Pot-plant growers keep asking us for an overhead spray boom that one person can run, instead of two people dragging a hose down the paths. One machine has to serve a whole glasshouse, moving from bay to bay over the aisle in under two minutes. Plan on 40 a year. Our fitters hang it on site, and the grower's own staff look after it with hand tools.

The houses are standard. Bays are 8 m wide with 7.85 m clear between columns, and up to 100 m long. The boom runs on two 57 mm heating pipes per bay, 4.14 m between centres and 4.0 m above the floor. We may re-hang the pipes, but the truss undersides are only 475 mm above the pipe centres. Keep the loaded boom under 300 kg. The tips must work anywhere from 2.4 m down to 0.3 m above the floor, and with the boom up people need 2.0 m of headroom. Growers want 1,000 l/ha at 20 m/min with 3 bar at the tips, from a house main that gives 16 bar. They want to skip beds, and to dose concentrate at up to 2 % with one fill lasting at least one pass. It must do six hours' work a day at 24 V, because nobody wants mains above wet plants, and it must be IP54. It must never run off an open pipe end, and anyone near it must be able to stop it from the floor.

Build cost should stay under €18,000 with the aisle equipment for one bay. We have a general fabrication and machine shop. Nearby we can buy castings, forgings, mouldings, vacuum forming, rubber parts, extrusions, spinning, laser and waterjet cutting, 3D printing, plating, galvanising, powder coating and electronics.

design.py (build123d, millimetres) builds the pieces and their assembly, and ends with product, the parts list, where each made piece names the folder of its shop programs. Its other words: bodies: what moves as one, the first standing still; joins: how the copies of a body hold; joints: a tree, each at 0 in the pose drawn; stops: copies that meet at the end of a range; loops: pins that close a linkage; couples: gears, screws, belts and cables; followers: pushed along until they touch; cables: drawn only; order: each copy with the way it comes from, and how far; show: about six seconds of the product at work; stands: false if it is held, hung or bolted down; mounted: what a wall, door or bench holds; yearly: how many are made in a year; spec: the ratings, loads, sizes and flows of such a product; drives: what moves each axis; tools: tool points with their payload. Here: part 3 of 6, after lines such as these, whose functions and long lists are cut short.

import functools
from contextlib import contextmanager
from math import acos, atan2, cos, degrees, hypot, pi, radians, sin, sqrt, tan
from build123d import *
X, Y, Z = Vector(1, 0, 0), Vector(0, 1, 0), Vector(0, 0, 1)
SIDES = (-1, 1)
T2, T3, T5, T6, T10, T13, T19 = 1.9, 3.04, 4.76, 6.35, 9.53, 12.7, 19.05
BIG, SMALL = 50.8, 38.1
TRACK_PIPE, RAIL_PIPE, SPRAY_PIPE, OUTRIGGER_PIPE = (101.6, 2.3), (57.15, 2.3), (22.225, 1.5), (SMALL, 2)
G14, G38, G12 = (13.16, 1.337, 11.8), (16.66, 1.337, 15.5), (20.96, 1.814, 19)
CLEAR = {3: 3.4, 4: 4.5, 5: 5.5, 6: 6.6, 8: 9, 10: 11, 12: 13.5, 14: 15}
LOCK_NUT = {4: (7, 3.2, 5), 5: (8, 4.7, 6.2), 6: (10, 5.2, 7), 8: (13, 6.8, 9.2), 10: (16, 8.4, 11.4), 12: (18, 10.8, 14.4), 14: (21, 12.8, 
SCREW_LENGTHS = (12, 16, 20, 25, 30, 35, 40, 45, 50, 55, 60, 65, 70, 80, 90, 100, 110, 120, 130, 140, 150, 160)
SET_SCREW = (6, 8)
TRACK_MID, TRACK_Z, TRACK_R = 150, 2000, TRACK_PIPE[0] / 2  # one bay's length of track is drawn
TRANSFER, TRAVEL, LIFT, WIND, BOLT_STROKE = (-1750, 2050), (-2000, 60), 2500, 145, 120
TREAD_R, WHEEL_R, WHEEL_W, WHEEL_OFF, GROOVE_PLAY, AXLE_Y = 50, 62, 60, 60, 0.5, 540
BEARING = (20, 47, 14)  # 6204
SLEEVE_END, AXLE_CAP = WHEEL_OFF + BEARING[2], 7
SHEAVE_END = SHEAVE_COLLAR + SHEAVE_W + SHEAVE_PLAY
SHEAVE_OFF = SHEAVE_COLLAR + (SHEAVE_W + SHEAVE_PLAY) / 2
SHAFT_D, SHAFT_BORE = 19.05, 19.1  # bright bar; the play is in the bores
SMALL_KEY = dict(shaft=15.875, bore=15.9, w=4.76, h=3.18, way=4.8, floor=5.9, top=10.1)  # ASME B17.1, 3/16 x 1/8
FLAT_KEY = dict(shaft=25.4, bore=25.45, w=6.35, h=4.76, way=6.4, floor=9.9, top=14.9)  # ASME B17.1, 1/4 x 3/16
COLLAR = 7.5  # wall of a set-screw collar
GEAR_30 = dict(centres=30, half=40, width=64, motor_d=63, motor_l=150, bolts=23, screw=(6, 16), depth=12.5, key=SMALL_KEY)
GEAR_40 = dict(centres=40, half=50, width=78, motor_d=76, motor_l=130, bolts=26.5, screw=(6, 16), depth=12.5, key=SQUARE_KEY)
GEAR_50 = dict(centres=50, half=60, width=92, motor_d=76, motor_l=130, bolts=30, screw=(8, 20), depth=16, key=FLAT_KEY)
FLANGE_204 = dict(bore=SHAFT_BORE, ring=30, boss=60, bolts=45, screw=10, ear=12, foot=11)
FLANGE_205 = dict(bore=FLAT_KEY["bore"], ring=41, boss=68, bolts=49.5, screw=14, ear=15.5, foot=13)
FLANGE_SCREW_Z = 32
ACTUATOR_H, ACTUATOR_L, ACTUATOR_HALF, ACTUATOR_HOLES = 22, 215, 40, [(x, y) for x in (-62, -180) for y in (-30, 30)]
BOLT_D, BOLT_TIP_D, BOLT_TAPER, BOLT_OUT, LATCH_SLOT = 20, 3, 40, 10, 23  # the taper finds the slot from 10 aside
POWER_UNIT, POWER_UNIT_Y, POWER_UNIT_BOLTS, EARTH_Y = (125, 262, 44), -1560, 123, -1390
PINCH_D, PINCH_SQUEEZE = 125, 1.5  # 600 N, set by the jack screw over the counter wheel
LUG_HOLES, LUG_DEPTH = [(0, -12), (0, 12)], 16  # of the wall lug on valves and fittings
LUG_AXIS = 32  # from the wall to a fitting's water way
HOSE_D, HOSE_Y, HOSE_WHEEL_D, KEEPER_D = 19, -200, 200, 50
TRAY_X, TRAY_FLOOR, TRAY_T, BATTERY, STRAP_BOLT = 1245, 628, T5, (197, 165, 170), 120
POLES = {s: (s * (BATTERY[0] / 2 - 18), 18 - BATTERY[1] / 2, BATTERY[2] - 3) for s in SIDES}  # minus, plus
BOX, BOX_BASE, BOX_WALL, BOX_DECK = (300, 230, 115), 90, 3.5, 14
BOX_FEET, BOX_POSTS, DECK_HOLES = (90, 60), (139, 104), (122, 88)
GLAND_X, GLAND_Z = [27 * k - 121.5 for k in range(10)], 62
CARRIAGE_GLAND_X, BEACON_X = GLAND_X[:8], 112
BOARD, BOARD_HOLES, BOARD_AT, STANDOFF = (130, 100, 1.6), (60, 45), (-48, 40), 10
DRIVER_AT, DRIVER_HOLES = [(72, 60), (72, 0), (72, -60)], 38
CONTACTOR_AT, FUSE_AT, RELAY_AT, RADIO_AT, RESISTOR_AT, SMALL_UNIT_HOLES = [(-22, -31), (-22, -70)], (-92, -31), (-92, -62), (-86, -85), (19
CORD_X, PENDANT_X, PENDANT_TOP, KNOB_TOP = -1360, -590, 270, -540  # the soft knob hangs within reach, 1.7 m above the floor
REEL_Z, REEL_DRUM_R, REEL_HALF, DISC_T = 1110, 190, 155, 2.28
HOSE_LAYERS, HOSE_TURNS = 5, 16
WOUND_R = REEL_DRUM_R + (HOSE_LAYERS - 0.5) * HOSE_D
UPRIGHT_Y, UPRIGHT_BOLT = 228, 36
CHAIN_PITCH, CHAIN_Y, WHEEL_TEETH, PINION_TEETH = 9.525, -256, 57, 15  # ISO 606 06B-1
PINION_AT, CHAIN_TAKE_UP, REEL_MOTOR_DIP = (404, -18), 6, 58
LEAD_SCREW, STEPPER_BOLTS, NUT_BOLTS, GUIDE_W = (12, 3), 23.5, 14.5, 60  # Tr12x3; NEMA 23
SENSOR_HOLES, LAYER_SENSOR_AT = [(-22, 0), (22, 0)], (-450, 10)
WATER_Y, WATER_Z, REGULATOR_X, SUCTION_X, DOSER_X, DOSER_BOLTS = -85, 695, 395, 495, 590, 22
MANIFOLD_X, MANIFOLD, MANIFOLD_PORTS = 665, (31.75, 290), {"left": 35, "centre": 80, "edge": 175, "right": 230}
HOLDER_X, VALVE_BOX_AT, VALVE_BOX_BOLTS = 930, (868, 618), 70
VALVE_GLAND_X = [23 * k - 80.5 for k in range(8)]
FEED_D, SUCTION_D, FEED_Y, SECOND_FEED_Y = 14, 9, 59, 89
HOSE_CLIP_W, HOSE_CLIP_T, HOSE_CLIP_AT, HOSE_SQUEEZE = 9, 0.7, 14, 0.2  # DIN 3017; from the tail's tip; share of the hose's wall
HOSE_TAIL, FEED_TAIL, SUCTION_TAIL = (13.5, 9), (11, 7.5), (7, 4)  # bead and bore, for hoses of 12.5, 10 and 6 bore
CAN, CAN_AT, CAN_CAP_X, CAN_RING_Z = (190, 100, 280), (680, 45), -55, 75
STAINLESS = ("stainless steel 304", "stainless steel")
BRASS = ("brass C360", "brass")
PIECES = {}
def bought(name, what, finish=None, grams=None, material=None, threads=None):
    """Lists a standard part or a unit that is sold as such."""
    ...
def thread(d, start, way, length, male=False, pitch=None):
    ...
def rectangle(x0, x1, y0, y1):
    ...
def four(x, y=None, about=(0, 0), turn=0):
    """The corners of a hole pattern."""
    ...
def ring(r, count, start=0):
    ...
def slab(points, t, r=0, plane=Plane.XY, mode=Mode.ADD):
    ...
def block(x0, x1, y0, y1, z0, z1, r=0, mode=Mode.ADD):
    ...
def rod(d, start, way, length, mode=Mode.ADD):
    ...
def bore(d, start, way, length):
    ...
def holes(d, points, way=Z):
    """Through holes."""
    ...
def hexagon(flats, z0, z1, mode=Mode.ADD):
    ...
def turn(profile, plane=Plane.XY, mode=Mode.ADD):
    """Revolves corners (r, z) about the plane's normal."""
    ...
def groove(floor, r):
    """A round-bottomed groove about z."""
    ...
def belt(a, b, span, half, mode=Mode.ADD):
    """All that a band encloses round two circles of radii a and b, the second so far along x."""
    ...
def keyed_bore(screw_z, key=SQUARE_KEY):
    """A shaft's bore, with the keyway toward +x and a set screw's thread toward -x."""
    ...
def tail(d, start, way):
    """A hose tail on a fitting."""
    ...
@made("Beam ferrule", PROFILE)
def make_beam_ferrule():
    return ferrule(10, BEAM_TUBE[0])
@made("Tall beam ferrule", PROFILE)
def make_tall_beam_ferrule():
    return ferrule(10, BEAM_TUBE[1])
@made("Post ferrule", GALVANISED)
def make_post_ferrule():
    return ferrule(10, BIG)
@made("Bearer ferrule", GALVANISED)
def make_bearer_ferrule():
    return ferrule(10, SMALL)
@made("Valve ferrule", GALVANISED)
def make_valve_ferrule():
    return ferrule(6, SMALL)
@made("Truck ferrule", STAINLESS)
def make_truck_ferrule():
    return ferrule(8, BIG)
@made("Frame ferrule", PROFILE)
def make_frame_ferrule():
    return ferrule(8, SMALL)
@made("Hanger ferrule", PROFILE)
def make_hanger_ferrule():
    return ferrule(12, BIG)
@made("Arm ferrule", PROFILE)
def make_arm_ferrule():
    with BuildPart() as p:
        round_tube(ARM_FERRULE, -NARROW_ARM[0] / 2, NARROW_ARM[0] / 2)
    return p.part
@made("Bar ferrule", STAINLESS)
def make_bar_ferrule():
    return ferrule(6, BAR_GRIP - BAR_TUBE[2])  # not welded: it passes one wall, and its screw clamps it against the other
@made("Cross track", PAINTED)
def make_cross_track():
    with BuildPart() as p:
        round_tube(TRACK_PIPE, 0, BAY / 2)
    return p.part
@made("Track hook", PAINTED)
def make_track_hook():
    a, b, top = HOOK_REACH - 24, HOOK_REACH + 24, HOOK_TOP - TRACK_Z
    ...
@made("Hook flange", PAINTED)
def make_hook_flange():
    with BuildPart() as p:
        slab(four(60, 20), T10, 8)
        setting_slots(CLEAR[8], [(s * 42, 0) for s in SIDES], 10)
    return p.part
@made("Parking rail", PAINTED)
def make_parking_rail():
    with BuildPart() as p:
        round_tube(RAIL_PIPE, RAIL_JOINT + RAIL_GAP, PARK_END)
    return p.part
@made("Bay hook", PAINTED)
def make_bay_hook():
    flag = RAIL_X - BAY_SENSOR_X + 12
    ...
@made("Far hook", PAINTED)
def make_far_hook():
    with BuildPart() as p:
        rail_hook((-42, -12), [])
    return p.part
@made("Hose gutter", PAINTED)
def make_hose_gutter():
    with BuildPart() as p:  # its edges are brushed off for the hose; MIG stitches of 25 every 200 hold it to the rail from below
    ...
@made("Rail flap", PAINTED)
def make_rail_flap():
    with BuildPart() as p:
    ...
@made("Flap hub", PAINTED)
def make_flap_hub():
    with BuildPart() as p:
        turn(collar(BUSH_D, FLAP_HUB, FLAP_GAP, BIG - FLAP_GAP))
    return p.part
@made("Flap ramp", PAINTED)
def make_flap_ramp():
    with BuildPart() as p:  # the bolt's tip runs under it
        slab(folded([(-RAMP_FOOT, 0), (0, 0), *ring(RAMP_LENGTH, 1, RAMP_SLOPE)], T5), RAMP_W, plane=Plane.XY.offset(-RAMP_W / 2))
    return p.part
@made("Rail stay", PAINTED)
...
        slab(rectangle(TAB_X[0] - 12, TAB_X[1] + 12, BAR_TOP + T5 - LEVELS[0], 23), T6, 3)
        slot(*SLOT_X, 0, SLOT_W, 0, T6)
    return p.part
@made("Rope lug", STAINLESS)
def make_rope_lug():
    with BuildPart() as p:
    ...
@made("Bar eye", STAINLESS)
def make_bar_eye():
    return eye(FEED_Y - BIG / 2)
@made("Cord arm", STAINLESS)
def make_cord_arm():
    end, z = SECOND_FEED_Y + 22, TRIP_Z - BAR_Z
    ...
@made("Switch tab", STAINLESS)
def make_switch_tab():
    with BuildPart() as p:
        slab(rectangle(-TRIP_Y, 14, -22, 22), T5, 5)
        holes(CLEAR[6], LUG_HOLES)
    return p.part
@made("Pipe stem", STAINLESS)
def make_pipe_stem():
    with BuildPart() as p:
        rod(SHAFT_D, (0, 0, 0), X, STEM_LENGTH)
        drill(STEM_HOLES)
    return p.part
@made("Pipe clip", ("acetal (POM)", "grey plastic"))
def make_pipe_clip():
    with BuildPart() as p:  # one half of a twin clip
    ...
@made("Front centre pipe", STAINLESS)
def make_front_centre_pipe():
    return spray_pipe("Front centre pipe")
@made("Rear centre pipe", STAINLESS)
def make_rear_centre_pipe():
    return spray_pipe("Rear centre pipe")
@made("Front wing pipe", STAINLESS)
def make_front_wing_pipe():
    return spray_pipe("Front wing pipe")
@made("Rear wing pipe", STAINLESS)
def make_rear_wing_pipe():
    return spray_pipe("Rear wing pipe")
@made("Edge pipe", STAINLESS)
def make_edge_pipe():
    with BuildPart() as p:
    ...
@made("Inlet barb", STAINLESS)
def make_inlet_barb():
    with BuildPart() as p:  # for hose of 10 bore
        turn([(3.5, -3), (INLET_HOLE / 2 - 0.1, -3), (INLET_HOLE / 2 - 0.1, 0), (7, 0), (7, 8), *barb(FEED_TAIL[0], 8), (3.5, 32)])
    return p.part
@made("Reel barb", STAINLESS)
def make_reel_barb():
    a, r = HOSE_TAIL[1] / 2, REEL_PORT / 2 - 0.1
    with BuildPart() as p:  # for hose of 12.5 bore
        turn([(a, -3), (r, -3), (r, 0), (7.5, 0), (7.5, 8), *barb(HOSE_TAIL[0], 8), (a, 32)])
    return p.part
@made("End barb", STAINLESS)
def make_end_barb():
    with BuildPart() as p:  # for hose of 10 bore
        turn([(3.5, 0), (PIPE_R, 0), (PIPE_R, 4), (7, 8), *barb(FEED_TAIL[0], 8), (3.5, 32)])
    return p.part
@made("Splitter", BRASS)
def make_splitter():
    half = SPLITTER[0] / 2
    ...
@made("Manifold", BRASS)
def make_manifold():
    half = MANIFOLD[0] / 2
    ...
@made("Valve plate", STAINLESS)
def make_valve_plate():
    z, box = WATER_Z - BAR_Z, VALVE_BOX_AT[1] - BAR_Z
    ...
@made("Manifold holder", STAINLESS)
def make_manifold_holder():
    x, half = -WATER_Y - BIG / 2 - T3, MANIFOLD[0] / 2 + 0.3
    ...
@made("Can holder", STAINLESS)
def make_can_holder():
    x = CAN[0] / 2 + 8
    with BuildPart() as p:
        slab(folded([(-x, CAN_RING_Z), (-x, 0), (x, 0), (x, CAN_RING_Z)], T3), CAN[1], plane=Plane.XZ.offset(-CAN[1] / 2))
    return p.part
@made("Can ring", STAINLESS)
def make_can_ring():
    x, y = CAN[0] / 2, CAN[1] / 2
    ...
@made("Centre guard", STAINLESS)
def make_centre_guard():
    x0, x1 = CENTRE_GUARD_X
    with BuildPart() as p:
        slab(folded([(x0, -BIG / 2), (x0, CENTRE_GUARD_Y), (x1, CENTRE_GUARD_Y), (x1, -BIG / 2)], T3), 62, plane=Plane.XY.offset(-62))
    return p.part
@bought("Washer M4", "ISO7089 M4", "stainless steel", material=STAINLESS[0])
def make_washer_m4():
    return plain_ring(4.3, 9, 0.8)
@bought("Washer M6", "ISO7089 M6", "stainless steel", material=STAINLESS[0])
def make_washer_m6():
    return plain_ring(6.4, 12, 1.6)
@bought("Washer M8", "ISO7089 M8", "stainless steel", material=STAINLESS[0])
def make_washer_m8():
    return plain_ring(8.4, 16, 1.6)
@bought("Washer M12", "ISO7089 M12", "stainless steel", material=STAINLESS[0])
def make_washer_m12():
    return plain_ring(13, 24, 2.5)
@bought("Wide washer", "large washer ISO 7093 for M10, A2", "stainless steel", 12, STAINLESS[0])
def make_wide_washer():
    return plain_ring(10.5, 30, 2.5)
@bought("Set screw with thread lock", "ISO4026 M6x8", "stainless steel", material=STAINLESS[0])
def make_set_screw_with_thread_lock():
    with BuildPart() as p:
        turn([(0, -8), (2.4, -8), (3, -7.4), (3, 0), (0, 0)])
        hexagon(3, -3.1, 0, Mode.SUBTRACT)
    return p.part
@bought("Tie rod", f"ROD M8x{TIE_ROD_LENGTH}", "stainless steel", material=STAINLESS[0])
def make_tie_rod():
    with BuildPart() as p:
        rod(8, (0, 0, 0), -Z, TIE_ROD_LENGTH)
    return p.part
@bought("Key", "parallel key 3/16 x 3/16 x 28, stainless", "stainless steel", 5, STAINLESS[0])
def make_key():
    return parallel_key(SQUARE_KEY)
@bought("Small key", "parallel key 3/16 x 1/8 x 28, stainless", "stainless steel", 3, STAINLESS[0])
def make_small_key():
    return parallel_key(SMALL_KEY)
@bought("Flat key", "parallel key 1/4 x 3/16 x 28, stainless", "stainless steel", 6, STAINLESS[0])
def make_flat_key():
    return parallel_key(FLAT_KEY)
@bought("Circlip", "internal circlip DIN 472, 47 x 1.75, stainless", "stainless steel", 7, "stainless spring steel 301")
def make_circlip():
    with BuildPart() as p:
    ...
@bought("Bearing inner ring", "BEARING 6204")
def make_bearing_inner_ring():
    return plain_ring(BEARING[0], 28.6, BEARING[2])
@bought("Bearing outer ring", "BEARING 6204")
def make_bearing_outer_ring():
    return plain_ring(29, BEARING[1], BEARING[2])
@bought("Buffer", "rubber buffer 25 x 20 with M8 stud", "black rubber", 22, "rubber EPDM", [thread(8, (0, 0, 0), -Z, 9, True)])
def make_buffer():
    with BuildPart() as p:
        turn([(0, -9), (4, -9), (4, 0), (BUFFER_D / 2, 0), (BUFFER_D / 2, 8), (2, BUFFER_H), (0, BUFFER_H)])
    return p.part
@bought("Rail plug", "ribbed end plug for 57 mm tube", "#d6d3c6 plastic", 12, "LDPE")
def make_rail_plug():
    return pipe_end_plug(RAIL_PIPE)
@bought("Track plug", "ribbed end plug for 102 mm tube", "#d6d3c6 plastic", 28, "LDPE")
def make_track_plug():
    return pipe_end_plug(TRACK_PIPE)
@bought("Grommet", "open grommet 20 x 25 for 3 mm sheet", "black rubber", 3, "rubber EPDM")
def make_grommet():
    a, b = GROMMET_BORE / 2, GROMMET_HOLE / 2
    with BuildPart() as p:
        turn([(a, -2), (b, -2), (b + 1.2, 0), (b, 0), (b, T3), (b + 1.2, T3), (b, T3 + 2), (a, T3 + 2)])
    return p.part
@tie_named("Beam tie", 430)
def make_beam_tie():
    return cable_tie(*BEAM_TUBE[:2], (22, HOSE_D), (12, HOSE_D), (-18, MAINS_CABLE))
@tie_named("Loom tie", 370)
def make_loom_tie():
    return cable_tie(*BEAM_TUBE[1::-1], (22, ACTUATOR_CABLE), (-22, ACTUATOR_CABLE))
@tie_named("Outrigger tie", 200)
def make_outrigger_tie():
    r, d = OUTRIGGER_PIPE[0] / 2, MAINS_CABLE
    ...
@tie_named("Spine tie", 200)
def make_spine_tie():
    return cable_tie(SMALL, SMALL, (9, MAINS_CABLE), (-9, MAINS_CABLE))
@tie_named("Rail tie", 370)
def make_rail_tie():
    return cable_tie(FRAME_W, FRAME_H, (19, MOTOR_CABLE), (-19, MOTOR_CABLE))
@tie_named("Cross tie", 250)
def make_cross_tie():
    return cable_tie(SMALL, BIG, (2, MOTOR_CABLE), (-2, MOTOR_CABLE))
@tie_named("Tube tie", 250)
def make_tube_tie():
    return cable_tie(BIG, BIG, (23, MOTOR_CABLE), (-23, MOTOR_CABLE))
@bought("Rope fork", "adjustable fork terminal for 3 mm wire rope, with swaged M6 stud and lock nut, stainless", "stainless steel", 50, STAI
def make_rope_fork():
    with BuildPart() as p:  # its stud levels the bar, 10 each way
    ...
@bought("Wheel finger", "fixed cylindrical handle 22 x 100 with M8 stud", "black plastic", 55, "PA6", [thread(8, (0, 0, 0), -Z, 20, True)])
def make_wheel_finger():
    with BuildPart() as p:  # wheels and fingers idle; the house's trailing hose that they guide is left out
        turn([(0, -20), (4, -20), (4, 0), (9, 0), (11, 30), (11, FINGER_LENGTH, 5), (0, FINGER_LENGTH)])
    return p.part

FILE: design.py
def flange_housing(size):
    boss, foot, (x, y) = size["boss"] / 2, size["foot"], ring(size["ear"] - 0.3, 1, 65)[0]
    x += size["bolts"]
    with BuildPart() as p:
        with BuildSketch():
            Circle(boss)
            with GridLocations(2 * size["bolts"], 0, 2, 1):
                Circle(size["ear"])
            Polygon((-x, -y), (0, 0.5 - boss), (x, -y), (x, y), (0, boss - 0.5), (-x, y), align=None)
        extrude(amount=foot)
        turn([(0, foot), (boss - 1, foot), (boss - 2, 26, 2), (0, 26)])
        holes(size["ring"] + 0.1, [(0, 0)])
        bore(size["ring"] + 6, (0, 0, 0), Z, 4)
        holes(size["screw"] + 2, [(s * size["bolts"], 0) for s in SIDES])
    return p.part


def flange_ring(size):
    a, r, b = size["bore"] / 2, size["ring"] / 2, size["bore"] / 2 + COLLAR
    with BuildPart() as p:
        turn([(a, 1), (b, 1), (b, 3.9), (r, 3.9), (r, 26.1), (b, 26.1), (b, 38), (a, 38)])
        bore(SET_SCREW[0], (0, 0, FLANGE_SCREW_Z), -X, 30)
    return p.part


def set_thread(z, d=SHAFT_BORE):
    return [thread(SET_SCREW[0], (-d / 2 - COLLAR, 0, z), X, COLLAR)]


UCFL204, UCFL205 = "sealed flange ball bearing unit UCFL204-12", "sealed flange ball bearing unit UCFL205-16"


@bought("Flange bearing housing", UCFL204, "dark grey paint", 330)
def make_flange_bearing_housing():
    return flange_housing(FLANGE_204)


@bought("Flange bearing ring", UCFL204, "stainless steel", 110, threads=set_thread(FLANGE_SCREW_Z))
def make_flange_bearing_ring():
    return flange_ring(FLANGE_204)


@bought("Reel bearing housing", UCFL205, "dark grey paint", 450)
def make_reel_bearing_housing():
    return flange_housing(FLANGE_205)


@bought("Reel bearing ring", UCFL205, "stainless steel", 140, threads=set_thread(FLANGE_SCREW_Z, FLANGE_205["bore"]))
def make_reel_bearing_ring():
    return flange_ring(FLANGE_205)


# ======== Drives


def gearmotor_case(size):
    """Worm box with a hollow shaft along z; motor, brake and encoder lie toward +x."""
    half, w, d, y = size["half"], size["width"] / 2, size["motor_d"] / 2, -size["centres"]
    end = half + 12 + size["motor_l"]
    with BuildPart() as p:
        block(-half, half, -half, half, -w, w, 14)
        turn([(0, -half - 5), (0.6 * w, -half - 5, 3), (0.6 * w, half + 4), (d, half + 4), (d, half + 12), (d - 1.5, half + 12), (d - 1.5, end - 42), (d, end - 42),
              (d, end - 34), (d - 4, end - 34), (d - 4, end, 5), (0, end)], Plane((0, y, 0), z_dir=X))
        for z in (-w / 2, 0, w / 2):  # cooling grooves
            block(-half + 16, half - 16, half - 4, half, z - 4, z + 4, mode=Mode.SUBTRACT)
        holes(size["key"]["bore"] + 11.1, [(0, 0)])
        for s in SIDES:
            bore(size["key"]["bore"] + 21, (0, 0, s * w), Z * -s, 4)
            for spot in four(size["bolts"]):
                bore(size["screw"][0], (*spot, s * w), Z * -s, size["depth"])
    return p.part


def case_threads(size):
    return [thread(size["screw"][0], (*p, s * size["width"] / 2), Z * -s, size["depth"]) for s in SIDES for p in four(size["bolts"])]


def gearmotor_output(size):
    w, a, b = size["width"] / 2, size["key"]["bore"] / 2 + 5.5, size["key"]["bore"] / 2 + COLLAR
    with BuildPart() as p:
        turn([(0, 1 - w), (b, 1 - w), (b, 3.9 - w), (a, 3.9 - w), (a, w - 3.9), (b, w - 3.9), (b, w + 14), (0, w + 14)])
        keyed_bore(w + 9, size["key"])
    return p.part


TRAVEL_MOTOR = "DC motor 24 V 150 W 3000 rpm with worm gearbox size 30, 40:1, bore 5/8 inch, encoder, suppression and 0.5 N m brake"
REEL_MOTOR = "DC motor 24 V 150 W 3000 rpm with worm gearbox size 30, 30:1, bore 5/8 inch, encoder and suppression"
LIFT_MOTOR = "DC motor 24 V 150 W 1500 rpm with self-locking worm gearbox size 50, 100:1, bore 1 inch, box rated 55 N m, encoder, geared limit switches, suppression and brake"
TRANSFER_MOTOR = "DC motor 24 V 180 W 1800 rpm with worm gearbox size 40, 60:1, bore 3/4 inch, encoder, suppression and 1 N m brake"
OUTPUT_30, OUTPUT_40, OUTPUT_50 = (set_thread(size["width"] / 2 + 9, size["key"]["bore"]) for size in (GEAR_30, GEAR_40, GEAR_50))


@bought("Travel gearmotor", TRAVEL_MOTOR, "dark grey paint", 2900, threads=case_threads(GEAR_30))
def make_travel_gearmotor():
    return gearmotor_case(GEAR_30)


@bought("Travel gearmotor output", TRAVEL_MOTOR, "steel", 300, threads=OUTPUT_30)
def make_travel_gearmotor_output():
    return gearmotor_output(GEAR_30)


@bought("Reel gearmotor", REEL_MOTOR, "aluminium", 2600, threads=case_threads(GEAR_30))
def make_reel_gearmotor():
    return gearmotor_case(GEAR_30)


@bought("Reel gearmotor output", REEL_MOTOR, "steel", 300, threads=OUTPUT_30)
def make_reel_gearmotor_output():
    return gearmotor_output(GEAR_30)


@bought("Lift gearmotor", LIFT_MOTOR, "grey paint", 5600, threads=case_threads(GEAR_50))
def make_lift_gearmotor():
    return gearmotor_case(GEAR_50)


@bought("Lift gearmotor output", LIFT_MOTOR, "steel", 650, threads=OUTPUT_50)
def make_lift_gearmotor_output():
    return gearmotor_output(GEAR_50)


@bought("Transfer gearmotor", TRANSFER_MOTOR, "black paint", 4600, threads=case_threads(GEAR_40))
def make_transfer_gearmotor():
    return gearmotor_case(GEAR_40)


@bought("Transfer gearmotor output", TRANSFER_MOTOR, "steel", 450, threads=OUTPUT_40)
def make_transfer_gearmotor_output():
    return gearmotor_output(GEAR_40)


PINCH_WHEEL = "rubber-tyred drive wheel 125 x 40 with hollow tread, keyed bore 19.05"


@bought("Pinch wheel hub", PINCH_WHEEL, "black paint", 650, "cast iron", set_thread(27))
def make_pinch_wheel_hub():
    with BuildPart() as p:
        turn([(0, -20), (45, -20), (45, 20), (SHAFT_BORE / 2 + COLLAR, 20), (SHAFT_BORE / 2 + COLLAR, 34), (0, 34)])
        keyed_bore(27)
    return p.part


@bought("Pinch wheel tyre", PINCH_WHEEL, "black rubber", 280, "rubber NR")
def make_pinch_wheel_tyre():
    with BuildPart() as p:
        turn([(45, -20), (PINCH_D / 2 + 3, -20, 1), (PINCH_D / 2 + 3, 20, 1), (45, 20)])
        groove(PINCH_D / 2, TRACK_R + GROOVE_PLAY)
    return p.part


def pitch_radius(teeth):
    return CHAIN_PITCH / 2 / sin(pi / teeth)


def sprocket(teeth, bore_d):
    r = pitch_radius(teeth)
    rod(2 * r + 4, (0, 0, -2.6), Z, 5.2)
    with PolarLocations(r, teeth):
        Cylinder(3.3, 6, mode=Mode.SUBTRACT)
    rod(bore_d + 2 * COLLAR, (0, 0, -8), Z, 28)


@bought("Chain wheel", f"stainless sprocket 06B-1, {WHEEL_TEETH} teeth, keyed bore 25.4", "stainless steel", 1000, STAINLESS[0], set_thread(13, FLAT_KEY["bore"]))
def make_chain_wheel():
    with BuildPart() as p:
        sprocket(WHEEL_TEETH, FLAT_KEY["bore"])
        keyed_bore(13, FLAT_KEY)
    return p.part

@bought("Chain pinion", f"stainless sprocket 06B-1, {PINION_TEETH} teeth, keyed bore 5/8 inch", "stainless steel", 140, STAINLESS[0], set_thread(13, SMALL_KEY["bore"]))
def make_chain_pinion():
    with BuildPart() as p:
        sprocket(PINION_TEETH, SMALL_KEY["bore"])
        keyed_bore(13, SMALL_KEY)
    return p.part


def chain_loop(out, half, mode):
    """All that a band encloses which lies so far outside both pitch circles."""
    belt(pitch_radius(WHEEL_TEETH) + out, pitch_radius(PINION_TEETH) + out, hypot(*PINION_AT), half, mode)


@bought("Chain", "roller chain 06B-1, 122 links, stainless", "stainless steel", 470, STAINLESS[0])
def make_chain():
    with BuildPart() as p:
        chain_loop(4.1, 5.5, Mode.ADD)
        chain_loop(2.05, 2.9, Mode.SUBTRACT)
        chain_loop(-4.1, 6, Mode.SUBTRACT)
    return p.part


WIND_DRIVE = "lead screw stepper motor NEMA 23, 24 V 2 A 1.2 N m, with encoder, Tr12x3 lead screw and flanged nut"


@bought("Wind motor", WIND_DRIVE, "black paint", 750)
def make_wind_motor():
    with BuildPart() as p:
        block(-28.2, 28.2, -28.2, 28.2, 0, 5, 4)
        slab([(28.2, -9), (28.2, 9), (9, 28.2), (-9, 28.2), (-28.2, 9), (-28.2, -9), (-9, -28.2), (9, -28.2)], 56, 3)
        rod(42, (0, 0, 56), Z, 18)
        rod(38.1, (0, 0, 0), -Z, 1.6)
        bore(8.05, (0, 0, -2), Z, 42.1)
        holes(CLEAR[5], four(STEPPER_BOLTS))
    return p.part


@bought("Lead screw", WIND_DRIVE, "stainless steel", 380)
def make_lead_screw():
    with BuildPart() as p:
        rod(8, (0, 0, 40), -Z, 2 * (UPRIGHT_Y + T5) + 46)
        rod(LEAD_SCREW[0], (0, 0, -1.8), -Z, 2 * UPRIGHT_Y + T5 - 3.3)
    return p.part


@bought("Lead nut", WIND_DRIVE, "bronze", 110, threads=[thread(4, (0, s * NUT_BOLTS, 0), Z, 8) for s in SIDES])
def make_lead_nut():
    with BuildPart() as p:
        rod(38, (0, 0, 0), Z, 8)
        rod(20, (0, 0, 0), -Z, 22)
        holes(LEAD_SCREW[0] + 0.1, [(0, 0)])
        holes(4, [(0, s * NUT_BOLTS) for s in SIDES])
    return p.part


@bought("Screw bush", "flanged polymer plain bearing 8 x 10 x 9", "#d8cf9a plastic", 1, "acetal (POM)")
def make_screw_bush():
    with BuildPart() as p:
        turn([(4.04, -8), (5.03, -8), (5.03, 0), (7.5, 0), (7.5, 1), (4.04, 1)])
    return p.part


ACTUATOR = "linear bolt actuator 24 V 24 W, 500 N, 120 mm stroke, self-locking, with tapered 20 mm bolt, potentiometer and limit switches"


@bought("Bolt actuator", ACTUATOR, "aluminium", 800)
def make_bolt_actuator():
    with BuildPart() as p:
        slab([(-20, 0), (20, 0), (20, 2 * ACTUATOR_H, 10), (-20, 2 * ACTUATOR_H, 10)], ACTUATOR_L, plane=Plane.YZ.offset(-ACTUATOR_L))
        for x, y in ACTUATOR_HOLES:
            block(x - 10, x + 10, min(0, y - 9), max(0, y + 9), 0, 6, 4)
        holes(CLEAR[6], ACTUATOR_HOLES)
        bore(BOLT_D + 0.1, (0, 0, ACTUATOR_H), -X, 70)
        bore(BOLT_D + 4.1, (-60, 0, ACTUATOR_H), -X, BOLT_STROKE + 10)
    return p.part


@bought("Actuator bolt", ACTUATOR, "stainless steel", 450)
def make_actuator_bolt():
    r, back = BOLT_D / 2, -70 - BOLT_STROKE
    with BuildPart() as p:
        turn([(0, back), (r + 2, back), (r + 2, back + 10), (r, back + 10), (r, BOLT_OUT - BOLT_TAPER), (BOLT_TIP_D / 2, BOLT_OUT), (0, BOLT_OUT)], Plane((0, 0, ACTUATOR_H), z_dir=X))
    return p.part


# ======== Water


@bought("Reel hose", "spray hose 12.5 x 19, 20 bar, 120 m, as wound", "#26272a rubber", 21000, "rubber EPDM")
def make_reel_hose():
    bulge, half = 0.4 * HOSE_D, HOSE_TURNS * HOSE_D / 2
    first, last = REEL_DRUM_R + bulge, WOUND_R
    with BuildPart() as p:
        with BuildSketch(Plane.XZ):
            with BuildLine():
                for s in SIDES:
                    Line((first, s * half), (last, s * half))
                for z in (k * HOSE_D - half for k in range(HOSE_TURNS)):
                    for r, s in zip((first, last), SIDES):
                        ThreePointArc((r, z), (r + s * bulge, z + HOSE_D / 2), (r, z + HOSE_D))
            make_face()
        revolve(axis=Axis.Z)
    return p.part


SWIVEL = "rotary swivel elbow G3/8, 50 bar, stainless, ball bearing, FKM seals"


@bought("Swivel stem", SWIVEL, "stainless steel", 70, STAINLESS[0], [thread(G38, (0, 0, 0), -Z, 10, True)])
def make_swivel_stem():
    with BuildPart() as p:
        turn([(5, -10), (G38[0] / 2, -10), (G38[0] / 2, 0), (10.5, 0), (10.5, 15.9), (8, 15.9), (8, 26), (10, 26), (10, 30), (5, 30)])
        hexagon(22, 2, 13)
        holes(10, [(0, 0)])
    return p.part


@bought("Swivel body", SWIVEL, "stainless steel", 190, STAINLESS[0])
def make_swivel_body():
    with BuildPart() as p:
        turn([(8.03, 16), (17, 16), (17, 52, 4), (0, 52), (0, 45), (5, 45), (5, 30.05), (10.03, 30.05), (10.03, 25.95), (8.03, 25.95)])
        rod(20, (10, 0, 40), X, 50)
        tail(HOSE_TAIL[0], (60, 0, 40), X)
        bore(9, (0, 0, 40), X, 90)
    return p.part


def pipe_plug(size):
    with BuildPart() as p:
        rod(size[0], (0, 0, 0), -Z, 10)
        rod(size[0] + 5, (0, 0, 0), Z, 4)
        hexagon(8, -3, 4, Mode.SUBTRACT)
    return p.part


@bought("Shaft plug", "plug G3/8 with bonded seal, stainless", "stainless steel", 22, STAINLESS[0], [thread(G38, (0, 0, 0), -Z, 10, True)])
def make_shaft_plug():
    return pipe_plug(G38)


@bought("Manifold plug", "plug G1/2 with bonded seal, brass", "brass", 38, BRASS[0], [thread(G12, (0, 0, 0), -Z, 10, True)])
def make_manifold_plug():
    return pipe_plug(G12)


@bought("Hose tail", "hose tail G1/4 x 10, brass", "brass", 22, BRASS[0], [thread(G14, (0, 0, 0), -Z, 6, True)])
def make_hose_tail():
    with BuildPart() as p:
        rod(G14[0], (0, 0, 0), -Z, 6)
        hexagon(17, 0, 6)
        tail(FEED_TAIL[0], (0, 0, 6), Z)
        holes(7.5, [(0, 0)])
    return p.part


def worm_clip(d, bead):
    """As tightened behind the tail's bead, where it squeezes the hose's wall; the screw's head points to +x."""
    r, half = d / 2 - HOSE_SQUEEZE * (d - bead + 1) / 2, HOSE_CLIP_W / 2
    with BuildPart() as p:
        rod(2 * (r + HOSE_CLIP_T), (0, 0, -half), Z, HOSE_CLIP_W)
        block(-7, 7, r + HOSE_CLIP_T / 2, r + 9, -half, half, 1.5)
        slab(ring(7 / sqrt(3), 6), 6, plane=Plane((7, r + 5, 0), z_dir=X))
        holes(2 * r, [(0, 0)])
    return p.part


@bought("Hose clip", "worm-drive hose clip DIN 3017, 12 to 20 x 9, stainless", "stainless steel", 15, STAINLESS[0])
def make_hose_clip():
    return worm_clip(HOSE_D, HOSE_TAIL[0])


@bought("Feed clip", "worm-drive hose clip DIN 3017, 10 to 16 x 9, stainless", "stainless steel", 13, STAINLESS[0])
def make_feed_clip():
    return worm_clip(FEED_D, FEED_TAIL[0])


@bought("Suction clip", "worm-drive hose clip DIN 3017, 8 to 12 x 9, stainless", "stainless steel", 11, STAINLESS[0])
def make_suction_clip():
    return worm_clip(SUCTION_D, SUCTION_TAIL[0])


@bought("Flush cap", "compression stop end for 7/8 inch tube, 16 bar, nickel-plated brass", "nickel", 70, "brass CW617N")
def make_flush_cap():
    with BuildPart() as p:  # its nut clamps an olive on the pipe; it is unscrewed to flush and rod the pipe
        hexagon(30, -20, -6)
        rod(28, (0, 0, -6), Z, 10)
        hexagon(24, 4, 12)
        bore(SPRAY_PIPE[0], (0, 0, 0), -Z, 20)
    return p.part


NIPPLE_THREAD = 12
LONG_NIPPLE, SHORT_NIPPLE = DOSER_X - 55 - REGULATOR_X - 30, MANIFOLD_X - DOSER_X - 55


def nipple(length):
    with BuildPart() as p:
        rod(G12[0], (0, 0, -NIPPLE_THREAD), Z, length + 2 * NIPPLE_THREAD)
        hexagon(24, 0, length)
        holes(14, [(0, 0)])
    return p.part


def nipple_threads(length):
    return [thread(G12, (0, 0, 0), -Z, NIPPLE_THREAD, True), thread(G12, (0, 0, length), Z, NIPPLE_THREAD, True)]


@bought("Long nipple", "long hexagon nipple G1/2, brass", "brass", 330, BRASS[0], nipple_threads(LONG_NIPPLE))
def make_long_nipple():
    return nipple(LONG_NIPPLE)


@bought("Short nipple", "hexagon nipple G1/2, brass", "brass", 85, BRASS[0], nipple_threads(SHORT_NIPPLE))
def make_short_nipple():
    return nipple(SHORT_NIPPLE)


@bought("Filter regulator", "water filter regulator G1/2, inlet to 25 bar, outlet 1 to 6 bar, 200 mesh, with gauge and hose tail", "brass", 900, "brass CW617N", [thread(G12, (30, 0, 0), -X, 14)])
def make_filter_regulator():
    with BuildPart() as p:
        turn([(0, -170), (8, -170), (8, -150), (22, -135, 8), (24, -35), (28, -35), (28, -20), (20, -20), (20, 22), (13, 45), (16, 45), (16, 62, 3), (0, 62)])
        rod(30, (-30, 0, 0), X, 60)
        tail(HOSE_TAIL[0], (-30, 0, 0), -X)
        turn([(0, 0), (6, 0), (6, 30), (21, 30), (21, 52, 2), (0, 52)], Plane((0, 0, 0), z_dir=-Y))
        holes(9, [(0, 0)], X)
        bore(G12[0], (30, 0, 0), -X, 14)
    return p.part


DOSER = "water-driven proportional doser G1/2, 0.2 to 2 %, 2.5 m3/h, with wall bracket"
DOSER_BACK = -WATER_Y - BIG / 2 - T3


@bought("Doser body", DOSER, "black plastic", 900, "PP",
        [thread(G12, (s * 55, 0, 0), X * -s, 14) for s in SIDES] + [thread(6, (s * DOSER_BOLTS, DOSER_BACK, 0), -Y, 16) for s in SIDES])
def make_doser_body():
    with BuildPart() as p:
        turn([(0, -130), (19, -130), (19, -95), (23, -95), (23, -70), (19, -70), (19, -45), (32, -28), (32, 15), (50, 28), (0, 28)])
        rod(32, (-55, 0, 0), X, 110)
        tail(SUCTION_TAIL[0], (0, 0, -130), -Z)
        bore(SUCTION_TAIL[1], (0, 0, -130), -Z, 24)
        block(-32, 32, 20, DOSER_BACK, -13, 13, 3)
        holes(14, [(0, 0)], X)
        for s in SIDES:
            bore(G12[0], (s * 55, 0, 0), X * -s, 14)
            bore(6, (s * DOSER_BOLTS, DOSER_BACK, 0), -Y, 16)
    return p.part


@bought("Doser bell", DOSER, "#233f86 plastic", 700, "PP")
def make_doser_bell():
    with BuildPart() as p:
        turn([(0, 28), (54, 28), (54, 55), (51, 55), (49, 250, 38), (10, 250), (10, 260), (0, 260)])
        with Locations((0, 0, 110)), PolarLocations(50, 8, 22.5):
            Box(7, 4, 110)
    return p.part


@bought("Concentrate can", "canister 4 l with vented cap and suction lance", "black plastic", 280, "HDPE")
def make_concentrate_can():
    x, y, z = CAN[0] / 2, CAN[1] / 2, CAN[2]
    with BuildPart() as p:
        block(-x, x, -y, y, 0, z - 40, 20)
        fillet(p.edges().group_by(Axis.Z)[-1], 12)
        rod(50, (CAN_CAP_X, 0, z - 40), Z, 40)
        slab(rectangle(-22, 84, z - 52, z), 22, 10, Plane.XZ.offset(-11))
        slab(rectangle(-10, 72, z - 38, z - 12), 22, 6, Plane.XZ.offset(-11), Mode.SUBTRACT)
    return p.part


@bought("Valve nipple", "reducing nipple G1/4 x G3/8, brass", "brass", 24, BRASS[0], [thread(G14, (0, 0, 0), -Z, 6, True), thread(G38, (0, 0, 6), Z, 9, True)])
def make_valve_nipple():
    with BuildPart() as p:
        rod(G14[0], (0, 0, 0), -Z, 6)
        hexagon(19, 0, 6)
        rod(G38[0], (0, 0, 6), Z, 9)
        holes(7.5, [(0, 0)])
    return p.part


SECTION_VALVE = "solenoid valve, normally closed, 24 V 8 W, FKM diaphragm, with sealed union nut G3/8 and hose tail"


@bought("Valve nut", SECTION_VALVE, "brass", 20, "brass CW617N", [thread(G38, (0, 0, 8), Z, 9)])
def make_valve_nut():
    with BuildPart() as p:  # only the nut turns, so the valve goes on and off between its neighbours
        hexagon(22, 8, 20)
        holes(12.1, [(0, 0)])
        bore(G38[0], (0, 0, 8), Z, 9.5)
    return p.part


@bought("Valve body", SECTION_VALVE, "brass", 220, "brass CW617N")
def make_valve_body():
    with BuildPart() as p:
        turn([(0, 15), (7.3, 15), (7.3, 17.5), (6, 17.5), (6, 23), (0, 23)])
        block(-14, 16, -16, 16, 23, 68, 4)
        tail(FEED_TAIL[0], (0, 0, 68), Z)
        holes(7.5, [(0, 0)])
    return p.part


@bought("Valve coil", SECTION_VALVE, "black plastic", 130)
def make_valve_coil():
    with BuildPart() as p:
        block(16, 54, -15, 15, 30, 60, 4)
        block(22, 48, -13, 13, 60, 86, 3)  # keyed plug, EN 175301-803
    return p.part


LUG_THREADS = [thread(6, (x, y, 0), Z, LUG_DEPTH) for x, y in LUG_HOLES]


def wall_lug(high=20):
    """Two M6 threads in a face at z = 0."""
    block(-9, 9, -20, 20, 0, high, 4)
    for x, y in LUG_HOLES:
        bore(6, (x, y, 0), Z, LUG_DEPTH)


def inline_fitting(d):
    """A body along y with a hose tail at each end."""
    wall_lug()
    rod(d, (0, -40, LUG_AXIS), Y, 80)
    for s in SIDES:
        tail(HOSE_TAIL[0], (0, s * 40, LUG_AXIS), Y * s)


@bought("Main valve", "solenoid valve 1/2 inch, 20 bar, normally closed, 24 V 8 W, with hose tails and wall lug", "brass", 620, "brass CW617N", LUG_THREADS)
def make_main_valve():
    with BuildPart() as p:
        inline_fitting(34)
        block(-20, 20, -22, 22, LUG_AXIS + 6, LUG_AXIS + 22, 5)
        rod(30, (0, 0, LUG_AXIS + 22), Z, 38)
        holes(9, [(0, 0, LUG_AXIS)], Y)
    return p.part


@bought("Strainer", "Y strainer 1/2 inch, 25 bar, 50 mesh, with hose tails and wall lug", "brass", 380, "brass CW617N", LUG_THREADS)
def make_strainer():
    with BuildPart() as p:
        inline_fitting(34)
        rod(26, (0, 12, LUG_AXIS), Z - Y, 62)
        holes(9, [(0, 0, LUG_AXIS)], Y)
    return p.part


BALL_VALVE = "ball valve 1/2 inch, 25 bar, with PTFE seats, hose tails and wall lug"


@bought("Ball valve", BALL_VALVE, "nickel", 300, "brass CW617N", LUG_THREADS)
def make_ball_valve():
    with BuildPart() as p:
        inline_fitting(34)
        rod(18, (0, 0, LUG_AXIS), Z, 50)
        slab([(-23, -18), (8, -12), (18, 23), (-12, 10)], 4, 3, Plane.XY.offset(LUG_AXIS + 45))
        for stop in ((13, 16), (-16, -13)):
            rod(6, (*stop, LUG_AXIS + 47), Z, 9)
        holes(9, [(0, 0, LUG_AXIS)], Y)
        with Locations((0, 0, LUG_AXIS)):
            Sphere(11.03, mode=Mode.SUBTRACT)
        bore(8.06, (0, 0, LUG_AXIS), Z, 50)
    return p.part


@bought("Ball valve lever", BALL_VALVE, "#a3271c paint", 70)
def make_ball_valve_lever():
    with BuildPart() as p:
        with Locations((0, 0, LUG_AXIS)):
            Sphere(11)
        rod(8, (0, 0, LUG_AXIS), Z, 52)
        slab([(-10, -10), (10, -10), (10, 100), (-10, 100)], 6, 8, Plane.XY.offset(LUG_AXIS + 50.1))
        holes(9, [(0, 0, LUG_AXIS)], Y)
    return p.part


ELBOW_THREADS = [thread(6, (*p, 0), Z, LUG_DEPTH) for p in ring(12, 4)]


def wall_elbow(bead, way_d):
    with BuildPart() as p:
        rod(36, (0, 0, 0), Z, 18)
        for hole in ring(12, 4):
            bore(6, (*hole, 0), Z, LUG_DEPTH)
        block(-12, 12, -12, 12, 18, LUG_AXIS + 12, 4)
        for way in (X, Y):
            tail(bead, way * 12 + Z * LUG_AXIS, way)
            bore(way_d, way * -5 + Z * LUG_AXIS, way, 50)
    return p.part


@bought("Anchor elbow", "wall elbow with two tails for hose of 12.5 bore, brass", "brass", 200, "brass CW617N", ELBOW_THREADS)
def make_anchor_elbow():
    return wall_elbow(*HOSE_TAIL)


@bought("Hose elbow", "wall elbow with two tails for hose of 10 bore, brass", "brass", 190, "brass CW617N", ELBOW_THREADS)
def make_hose_elbow():
    return wall_elbow(*FEED_TAIL)


@bought("Nozzle body", "clamp-on nozzle body G3/8 for 22 mm pipe, with O-ring and drip stop", "black plastic", 42, "PP", [thread(G38, (0, 0, -56), -Z, 10, True)])
def make_nozzle_body():
    with BuildPart() as p:
        rod(33, (-12, 0, 0), X, 24)
        block(-9, 9, -6, 6, 14, 27, 3)
        rod(20, (0, 0, -12), -Z, 44)
        rod(G38[0], (0, 0, -56), -Z, 10)
        turn([(0, 0), (9, 0), (9, 14), (14, 14), (14, 36, 4), (0, 36)], Plane((0, 0, -39), z_dir=-X))
        holes(SPRAY_PIPE[0], [(0, 0)], X)
        bore(7, (0, 0, 0), -Z, 70)
    return p.part


@bought("Nozzle cap", "flat fan tip 110-015, 0.59 l/min at 3 bar, in its G3/8 wing cap, with seal", "#d9a520 plastic", 9, "acetal (POM)", [thread(G38, (0, 0, -56), -Z, 11)])
def make_nozzle_cap():
    with BuildPart() as p:
        turn([(0, -56), (13, -56), (13, -72), (7, -76), (5, -84), (0, -84)])
        block(-19, 19, -2, 2, -71, -57)
        bore(G38[0], (0, 0, -56), -Z, 11)
        turn([(0, -56), (3.5, -56), (3.5, -78), (0.6, -81), (0.6, -84), (0, -84)], mode=Mode.SUBTRACT)
    return p.part


# ======== Electrics, inside


BATTERY_BLOCK = "LiFePO4 block battery 12.8 V 50 Ah for series use, BMS with protection, balancing and thermistor, 50 A (100 A peak), both terminals on top"


@bought("Battery", BATTERY_BLOCK, "grey plastic", 6500, "ABS", [thread(6, pole, -Z, 10) for pole in POLES.values()])
def make_battery():
    x, y, z = BATTERY[0] / 2, BATTERY[1] / 2, BATTERY[2]
    with BuildPart() as p:
        block(-x, x, -y, y, 0, z, 5)
        for a, b, top in POLES.values():
            block(a - 19, a + 19, b - 19, b + 19, top - 13, z, mode=Mode.SUBTRACT)
            rod(14, (a, b, top), -Z, 14)
            bore(6, (a, b, top), -Z, 10)
    return p.part


POLE_GRIP = 8


def pole_block(wide, high):
    with BuildPart() as p:
        block(-wide / 2, wide / 2, -20, wide / 2, 0, high, 3)
        holes(CLEAR[6], [(0, 0)])
        bore(12, (0, 0, POLE_GRIP), Z, high)
    return p.part


@bought("Pole fuse", "battery terminal fuse 50 A, 58 V, insulated, with lug for 6 mm2", "red plastic", 45)
def make_pole_fuse():
    return pole_block(22, 22)


@bought("Pole lug", "insulated battery terminal M6, with lug for 6 mm2", "black plastic", 20)
def make_pole_lug():
    return pole_block(18, 16)


def enclosure(glands):
    x, y = BOX[0] / 2, BOX[1] / 2
    with BuildPart() as p:
        block(-x, x, -y, y, 0, BOX_BASE, 8)
        block(BOX_WALL - x, x - BOX_WALL, BOX_WALL - y, y - BOX_WALL, BOX_WALL, BOX_BASE, 5, Mode.SUBTRACT)
        for pattern, high in ((BOX_POSTS, BOX_BASE), (DECK_HOLES, BOX_DECK)):
            for a, b in four(*pattern):
                rod(17, (a, b, 1), Z, high - 1)
                bore(4, (a, b, high), -Z, 11.5)
        for a, b in four(*BOX_FEET):
            rod(16, (a, b, 1), Z, BOX_DECK - 2)
            bore(6, (a, b, 0), Z, 10)
        for a in glands:
            bore(16, (a, -y, GLAND_Z), Y, BOX_WALL)
    return p.part


def enclosure_threads(glands):
    return ([thread(4, (a, b, high), -Z, 11.5) for pattern, high in ((BOX_POSTS, BOX_BASE), (DECK_HOLES, BOX_DECK)) for a, b in four(*pattern)]
            + [thread(6, (a, b, 0), Z, 10) for a, b in four(*BOX_FEET)] + [thread(16, (a, -BOX[1] / 2, GLAND_Z), Y, BOX_WALL, pitch=1.5) for a in glands])


@bought("Boom box", "enclosure base 300 x 230, IP65, with brass inserts, vent and 10 entries M16", "#c9c5bd plastic", 850, "PC", enclosure_threads(GLAND_X))
def make_boom_box():
    return enclosure(GLAND_X)


@bought("Carriage box", "enclosure base 300 x 230, IP65, with brass inserts, vent and 9 entries M16", "#c9c5bd plastic", 850, "PC", enclosure_threads([*CARRIAGE_GLAND_X, BEACON_X]))
def make_carriage_box():
    return enclosure([*CARRIAGE_GLAND_X, BEACON_X])


@bought("Box lid", "enclosure lid 300 x 230 with foamed-in gasket", "#c9c5bd plastic", 400, "PC")
def make_box_lid():
    x, y = BOX[0] / 2, BOX[1] / 2
    with BuildPart() as p:
        block(-x, x, -y, y, BOX_BASE, BOX[2], 8)
        fillet(p.edges().group_by(Axis.Z)[-1], 3)
        chamfer(p.edges().group_by(Axis.Z)[0], 1)
        block(BOX_WALL - x, x - BOX_WALL, BOX_WALL - y, y - BOX_WALL, BOX_BASE, BOX[2] - BOX_WALL, 5, Mode.SUBTRACT)
        for a, b in four(*BOX_POSTS):
            rod(17, (a, b, BOX_BASE), Z, BOX[2] - BOX_BASE - 2)
            bore(8.5, (a, b, BOX_BASE + 17), Z, 20)
        holes(CLEAR[4], four(*BOX_POSTS))
    return p.part


@bought("Gland", "GLAND M16", "grey plastic")
def make_gland():
    with BuildPart() as p:
        turn([(0, -8), (8, -8), (8, 0), (7.6, 0), (7.6, 5.5), (10.6, 5.5), (10.6, 19), (7.6, 25), (0, 25)])
        hexagon(19, 0, 3.5)
        holes(9, [(0, 0)])
    return p.part


@bought("Beacon", "flashing LED beacon 24 V 3 W with M16 stem", "#d4501a plastic", 110, "PC", [thread(16, (0, 0, 0), -Z, 8, True, 1.5)])
def make_beacon():
    with BuildPart() as p:
        turn([(0, -8), (8, -8), (8, 0), (31, 0), (31, 12), (29, 12), (27, 58, 14), (0, 58)])
    return p.part


@bought("Standoff", "hexagon spacer M3 x 10, male and female, brass", "brass", 2, BRASS[0], [thread(3, (0, 0, 0), -Z, 5, True), thread(3, (0, 0, STANDOFF), -Z, 8)])
def make_standoff():
    with BuildPart() as p:
        hexagon(5.5, 0, STANDOFF)
        rod(3, (0, 0, 0), -Z, 5)
        bore(3, (0, 0, STANDOFF), -Z, 8)
    return p.part


def deck_unit(screws, wide, high):
    """A unit with two ears, and its terminals on top."""
    with BuildPart() as p:
        block(-screws - 5, screws + 5, -wide / 2, wide / 2, 0, 4, 3)
        block(6 - screws, screws - 6, -wide / 2, wide / 2, 4, high - 8, 2)
        block(9 - screws, screws - 9, 3 - wide / 2, wide / 2 - 3, high - 8, high, 1)
        holes(CLEAR[3], [(s * screws, 0) for s in SIDES])
    return p.part


UNIT_HIGH = {"Motor driver": 24, "Contactor": 36, "Fuse holder": 24, "Safety relay": 36, "Radio modem": 20, "Precharge resistor": 16}


@bought("Motor driver", "twin H-bridge motor driver 24 V, 2 x 15 A (30 A peak), with inputs for encoders, potentiometers and limit switches, brake outputs, RS-485 and keyed plugs", "#22303c plastic", 160)
def make_motor_driver():
    return deck_unit(DRIVER_HOLES, 52, UNIT_HIGH["Motor driver"])


@bought("Contactor", "DC contactor 60 A with guided mirror contact, suppressed coil 24 V 3 W", "black plastic", 120)
def make_contactor():
    return deck_unit(SMALL_UNIT_HOLES, 36, UNIT_HIGH["Contactor"])


@bought("Safety relay", "two-channel safety relay module 24 V, with cross-fault detection, feedback loop and two guided outputs", "#d9a520 plastic", 110)
def make_safety_relay():
    return deck_unit(SMALL_UNIT_HOLES, 22, UNIT_HIGH["Safety relay"])


@bought("Precharge resistor", "wirewound resistor 22 ohm 25 W in an aluminium case", "aluminium", 25)
def make_precharge_resistor():
    return deck_unit(SMALL_UNIT_HOLES, 14, UNIT_HIGH["Precharge resistor"])


@bought("Power unit", "power supply unit 230 V to 24 V 20 A, IP67, fused, in an earthed aluminium case", "aluminium", 2800)
def make_power_unit():
    x, y, z = POWER_UNIT[0] / 2, POWER_UNIT[1] / 2, POWER_UNIT[2]
    with BuildPart() as p:
        block(-x, x, -y, y, 0, 3, 3)
        slab([(-x, 0), (x, 0), (x, z, 5), (-x, z, 5)], 2 * y - 34, plane=Plane.XZ.offset(17 - y))
        holes(CLEAR[6], [(0, s * POWER_UNIT_BOLTS) for s in SIDES])
    return p.part


@bought("Mains inlet", "appliance inlet IEC 60309, 230 V 16 A, IP67, with cable gland and wall lug", "#c9c5bd plastic", 240, threads=LUG_THREADS)
def make_mains_inlet():
    with BuildPart() as p:
        block(-32, 32, -36, 36, 14, 66, 6)
        rod(20, (32, 20, LUG_AXIS), X, 22)
        rod(48, (0, -36, 40), -Y, 40)
        bore(44, (0, -40, 40), -Y, 36)
        wall_lug()
    return p.part


@bought("Earth lug", "ring terminal M6 with toothed washer", "tin", 3, "copper")
def make_earth_lug():
    with BuildPart() as p:
        rod(12, (0, 0, 0), Z, 1.5)
        block(-2.5, 2.5, -12, 0, 0, 1.5)
        block(-2.5, 2.5, -20, -9, 0, 5, 1)
        holes(6.4, [(0, 0)])
    return p.part


@bought("Fuse holder", "fuse block with 40 A, 15 A and 5 A blade fuses and a minus rail", "black plastic", 60)
def make_fuse_holder():
    return deck_unit(SMALL_UNIT_HOLES, 36, UNIT_HIGH["Fuse holder"])


@bought("Radio modem", "radio modem 868 MHz, 24 V, RS-485, with inner antenna and two fail-safe stop contacts", "grey plastic", 60)
def make_radio_modem():
    return deck_unit(SMALL_UNIT_HOLES, 22, UNIT_HIGH["Radio modem"])


@bought("Valve box", "junction box IP65 with terminal strip and eight glands", "#c9c5bd plastic", 520, "PC", [thread(6, (s * VALVE_BOX_BOLTS, 0, 0), Z, LUG_DEPTH) for s in SIDES])
def make_valve_box():
    with BuildPart() as p:
        block(-96, 96, -47, 47, 0, 52, 6)
        block(-95, 95, -46, 46, 52, 53, 5)
        block(-96, 96, -47, 47, 53, 70, 6)
        for x in VALVE_GLAND_X:
            rod(16, (x, -47, 36), -Y, 20)
        for s in SIDES:
            bore(6, (s * VALVE_BOX_BOLTS, 0, 0), Z, LUG_DEPTH)
        for x, y in four(87, 38):
            bore(8, (x, y, 70), -Z, 3)
    return p.part


@bought("Proximity sensor", "optical proximity sensor 24 V, PNP, IP67, with M8 plug", "black plastic", 70)
def make_proximity_sensor():
    with BuildPart() as p:
        block(-28, 28, -15, 15, 0, 6, 3)
        block(-16, 16, -15, 15, 6, 40, 3)
        holes(CLEAR[4], SENSOR_HOLES)
    return p.part


@bought("Rail sensor", "inductive proximity sensor 24 V, PNP, flush, range 20 mm, IP67, with M8 plug", "black plastic", 90)
def make_rail_sensor():
    return make_proximity_sensor()


@bought("Crop sensor", "ultrasonic distance sensor 24 V, RS-485, IP67, on its arm", "black plastic", 380, threads=LUG_THREADS)
def make_crop_sensor():
    with BuildPart() as p:
        block(-9, 60, -20, 20, 14, 60, 4)
        block(58, 122, -95, 95, 40, 110, 12)
        wall_lug()
        for y in (-50, 50):
            rod(44, (120, y, 75), X, 8)
    return p.part


@bought("Sounder", "warning sounder 24 V 2 W, IP65", "black plastic", 190, threads=LUG_THREADS)
def make_sounder():
    with BuildPart() as p:
        block(-62, 18, -37, 37, 14, 56, 10)
        wall_lug()
        turn([(0, 46), (12, 46), (28, 56), (0, 56)], Plane((-22, 0, 0)), Mode.SUBTRACT)
    return p.part


@bought("Cord switch", "pull-cord emergency stop switch, 2 NC, latching, IP67", "black plastic", 200, threads=LUG_THREADS)
def make_cord_switch():
    with BuildPart() as p:
        block(-22, 22, -45, 30, 14, 50, 5)
        rod(14, (0, -45, LUG_AXIS), -Y, 18)
        wall_lug()
    return p.part


@bought("Isolator", "battery isolator switch 100 A, IP66, with wall lug", "black plastic", 170, threads=LUG_THREADS)
def make_isolator():
    with BuildPart() as p:
        block(-30, 30, -25, 35, 14, 50, 6)
        rod(44, (0, 5, 50), Z, 6)
        block(-6, 6, -16, 26, 56, 72, 3)
        wall_lug()
    return p.part


@bought("Cable grip", "strain relief block for two pendant cables", "black plastic", 50, "PA6", LUG_THREADS)
def make_cable_grip():
    with BuildPart() as p:
        block(-22, 22, -20, 20, 14, 44, 4)
        wall_lug()
        holes(8, [(s * 10, 0, LUG_AXIS) for s in SIDES], Y)
    return p.part


@bought("Pendant", "pendant control with stop button, key switch and keys, RS-485, IP65", "black plastic", 700)
def make_pendant():
    with BuildPart() as p:
        slab(rectangle(-65, 65, -PENDANT_TOP, 0), 56, 6, Plane.XZ.offset(-28))
        rod(18, (0, 0, 0), Z, 30)
        turn([(0, 28), (11, 28), (11, 40), (20, 40), (20, 52, 5), (0, 52)], Plane((0, 0, -45), z_dir=Y))  # the buttons face the bay
        for x, z in ((a, b) for a in (-28, 28) for b in (-110, -160, -210)):
            rod(24, (x, 28, z), Y, 6)
    return p.part


@bought("Charging plug", "coiled charging lead 24 V 16 A, 0.4 m, stretching to 1.6 m, with keyed plug, cap and soft pull strap", "black rubber", 570)
def make_charging_plug():
    end = 400
    with BuildPart() as p:
        coil = [(20 - 3 * (k % 2), 10 + 4 * k) for k in range(96)]
        turn([(0, 0), (8, 0), *coil, (8, end), (12, end + 20), (22, end + 28), (22, end + 70), (25, end + 70), (25, end + 100, 4), (0, end + 100)])
        block(-10, 10, 20, 26, end + 40, end + 770)  # the strap holds the plug, not its cap
    return p.part


@bought("Cord knob", "soft foam rubber pull for a 4 mm cord", "red rubber", 30, "rubber EPDM")
def make_cord_knob():
    with BuildPart() as p:
        turn([(0, 0), (6, 0), (17, -80, 9), (0, -80)])
    return p.part


# ======== Assembly: each copy is given its place, its body, its joins and its way in, in the fitter's order

PLACES, BODIES, JOINS, JOINTS, LOOPS, COUPLES, FOLLOWERS, STOPS, DRIVES = {}, {}, [], [], [], [], [], [], []
BENCHES = [[]]  # the order of assembly, then the groups that are being built aside


def at(origin, z=Z, x=None):
    x = x if x is not None else Y if abs(z.X) > 0.9 else X
    return Location(Plane(origin, x, z))


def standing(middle, x, t):
    """An upright plate of thickness t, its own y up."""
    return at(Vector(middle) - x.cross(Z) * t / 2, x.cross(Z), x)


def point(place, *p):
    return (place * Pos(*p)).position


def heading(place, way):
    return point(place, way) - place.position


def way_in(way, travel):
    """One straight move, or a list of moves from the place outward."""
    return {"path": [tuple(move) for move in way]} if isinstance(way, list) else {"from": tuple(way), "travel": travel}


def put(piece, places, body, way=Z, travel=80, along=False, **joins):
    """Adds copies as one step, or along with the last one. joins: weld=, press=, clamp= and so on name what they are joined to."""
    names = []
    for place in places if isinstance(places, list) else [places]:
        PLACES.setdefault(piece, []).append(place)
        names.append(f"{piece}-{len(PLACES[piece])}")
    BODIES.setdefault(body, []).extend(names)
    for how, others in joins.items():
        JOINS.extend([name, other, how] for name in names for other in (others if isinstance(others, list) else [others]))
    if along:
        BENCHES[-1][-1]["put"] += names
    else:
        BENCHES[-1].append({"put": list(names), **way_in(way, travel)})
    return names if isinstance(places, list) else names[0]


@contextmanager
def aside(name, way=Z, travel=200):
    """What is put within is built aside, and then goes in as one."""
    BENCHES.append([])
    yield
    steps = BENCHES.pop()
    BENCHES[-1] += [{"group": name, "steps": steps}, {"put": ["@" + name], **way_in(way, travel)}]


def screws(d, length, heads, way, body, locked=False, past=None):
    """Cap screws; way is the side that their heads are on, and past a further move on their way out."""
    name = f"Screw M{d}x{length}" + " with thread lock" * locked
    bought(name, f"ISO4762 M{d}x{length}", "stainless steel", material=STAINLESS[0])
    return put(name, [at(p, way) for p in heads], body, way if past is None else [way * (length + 2), past], length + 2)


def nuts(d, seats, way, body):
    bought(f"Lock nut M{d}", f"ISO10511 M{d}", "stainless steel", material=STAINLESS[0])
    return put(f"Lock nut M{d}", [at(p, way) for p in seats], body, way, 2 * d + 6)


def bolts(d, grip, heads, way, body, past=None):
    """Cap screws with lock nuts; through aluminium ferrules and plastics they are drawn up only snug."""
    screws(d, min(n for n in SCREW_LENGTHS if n >= grip + LOCK_NUT[d][2] + 1), heads, way, body, past=past)
    nuts(d, [Vector(p) - way * grip for p in heads], -way, body)


def ferrules(piece, tube, middles, way, body):
    put(piece, [at(p, way.cross(X + Y + Z).normalized(), way) for p in middles], body, way, 100, weld=tube)


def pipe_plugs(piece, pipe, ends, body):
    for end, way in ends:
        put(piece, at(end, way), body, way, 30, press=pipe)


def set_screw(hub, z, body, d=SHAFT_D, side=-X):
    way = heading(hub, side)
    put("Set screw with thread lock", at(point(hub, 0, 0, z) + way * (d / 2 + SET_SCREW[1]), way), body, way)


def keys(shaft, places, body, piece="Key"):
    put(piece, [shaft * Pos(x, 0, 0) for x in places], body, heading(shaft, Z))


def hose_clip(d, body, tip, way, head=None):
    """A clip on the hose over the tail whose tip is there; way points from the tip to the fitting, head to the screwdriver."""
    head = head if head is not None else Z if abs(way.Z) < 0.5 else -Y
    place = at(Vector(tip) + way * HOSE_CLIP_AT, way, (head - way * head.dot(way)).normalized())
    put({HOSE_D: "Hose clip", FEED_D: "Feed clip", SUCTION_D: "Suction clip"}[d], place, body, -way, 22)


def ties(piece, tube, middles, along, toward, body):
    """Cable ties round a section; toward is the side that the cables lie on."""
    names = put(piece, [at(p, along, toward.cross(along)) for p in middles], body, tie=tube)
    BENCHES[-1][-1] = {"put": names, "in_place": "tied"}


def grommet(plate, x, body):
    put("Grommet", plate * Pos(x, 0), body, heading(plate, Z), 12)


def joint(name, kind, on, moves, origin, axis, **more):
    JOINTS.append({"name": name, "type": kind, "on": on, "moves": moves, "at": tuple(origin), "axis": tuple(axis), **more})


def hinge(body, on, origin, axis, **more):
    joint(body, "hinge", on, body, origin, axis, **more)

def wall_unit(piece, place, grip, body, points=LUG_HOLES, comes=None):
    """A unit whose lug is screwed on from behind."""
    way = heading(place, Z)
    name = put(piece, place, body, way if comes is None else comes)
    length = max(n for n in SCREW_LENGTHS if n <= grip + LUG_DEPTH - 0.5)
    screws(6, length, [point(place, *p, -grip) for p in points], -way, body, locked=PIECES[piece]["finish"] == "brass")
    return name


def idler(piece, body, on, middle, way, comes, grip=None):
    """A wheel on two ball bearings; way points from its plate to it."""
    base = Vector(middle) - way * WHEEL_OFF
    with aside(body, comes):
        wheel = put(piece, at(middle, way), body)
        for z in (-BEARING[2], 0):
            put("Bearing outer ring", at(Vector(middle) + way * z, way), body, way, press=wheel)
            put("Bearing inner ring", at(Vector(middle) + way * z, way), on, along=True)
        put("Circlip", at(Vector(middle) + way * BEARING[2], way), body, way, snap=wheel)
        put("Wheel axle", at(base, way), on, -way)
    put("Axle cap", at(base + way * SLEEVE_END, way), on, way)
    head = [base + way * (SLEEVE_END + AXLE_CAP)]
    bolts(12, SLEEVE_END + AXLE_CAP + grip, head, way, on) if grip else screws(12, 100, head, way, on, locked=True)
    hinge(body, on, middle, way)
    return wheel


def sheave_on(piece, body, on, base, way, grip, x=None):
    """A plain wheel on a bolted axle."""
    put("Sheave axle", at(base, way), on, way, 20)
    wheel = put(piece, at(Vector(base) + way * SHEAVE_OFF, way, x), body or on, way, SHEAVE_END + 5)
    put("Wide washer", at(Vector(base) + way * SHEAVE_END, way), on, way, 20)
    bolts(10, SHEAVE_END + 2.5 + grip, [Vector(base) + way * (SHEAVE_END + 2.5)], way, on)
    if body:
        hinge(body, on, Vector(base) + way * SHEAVE_OFF, way)
    return wheel


def flange_bearing(kind, size, place, ring_x, on, shaft, grip, comes=None):
    """Bolts a bearing unit to its plate, and gives the place of its ring."""
    way = heading(place, Z)
    put(f"{kind} bearing housing", place, on, way if comes is None else comes)
    put(f"{kind} bearing ring", at(place.position, way, ring_x), shaft, along=True)
    bolts(size["screw"], grip + size["foot"], [point(place, s * size["bolts"], 0, -grip) for s in SIDES], -way, on)
    return at(place.position, way, ring_x)
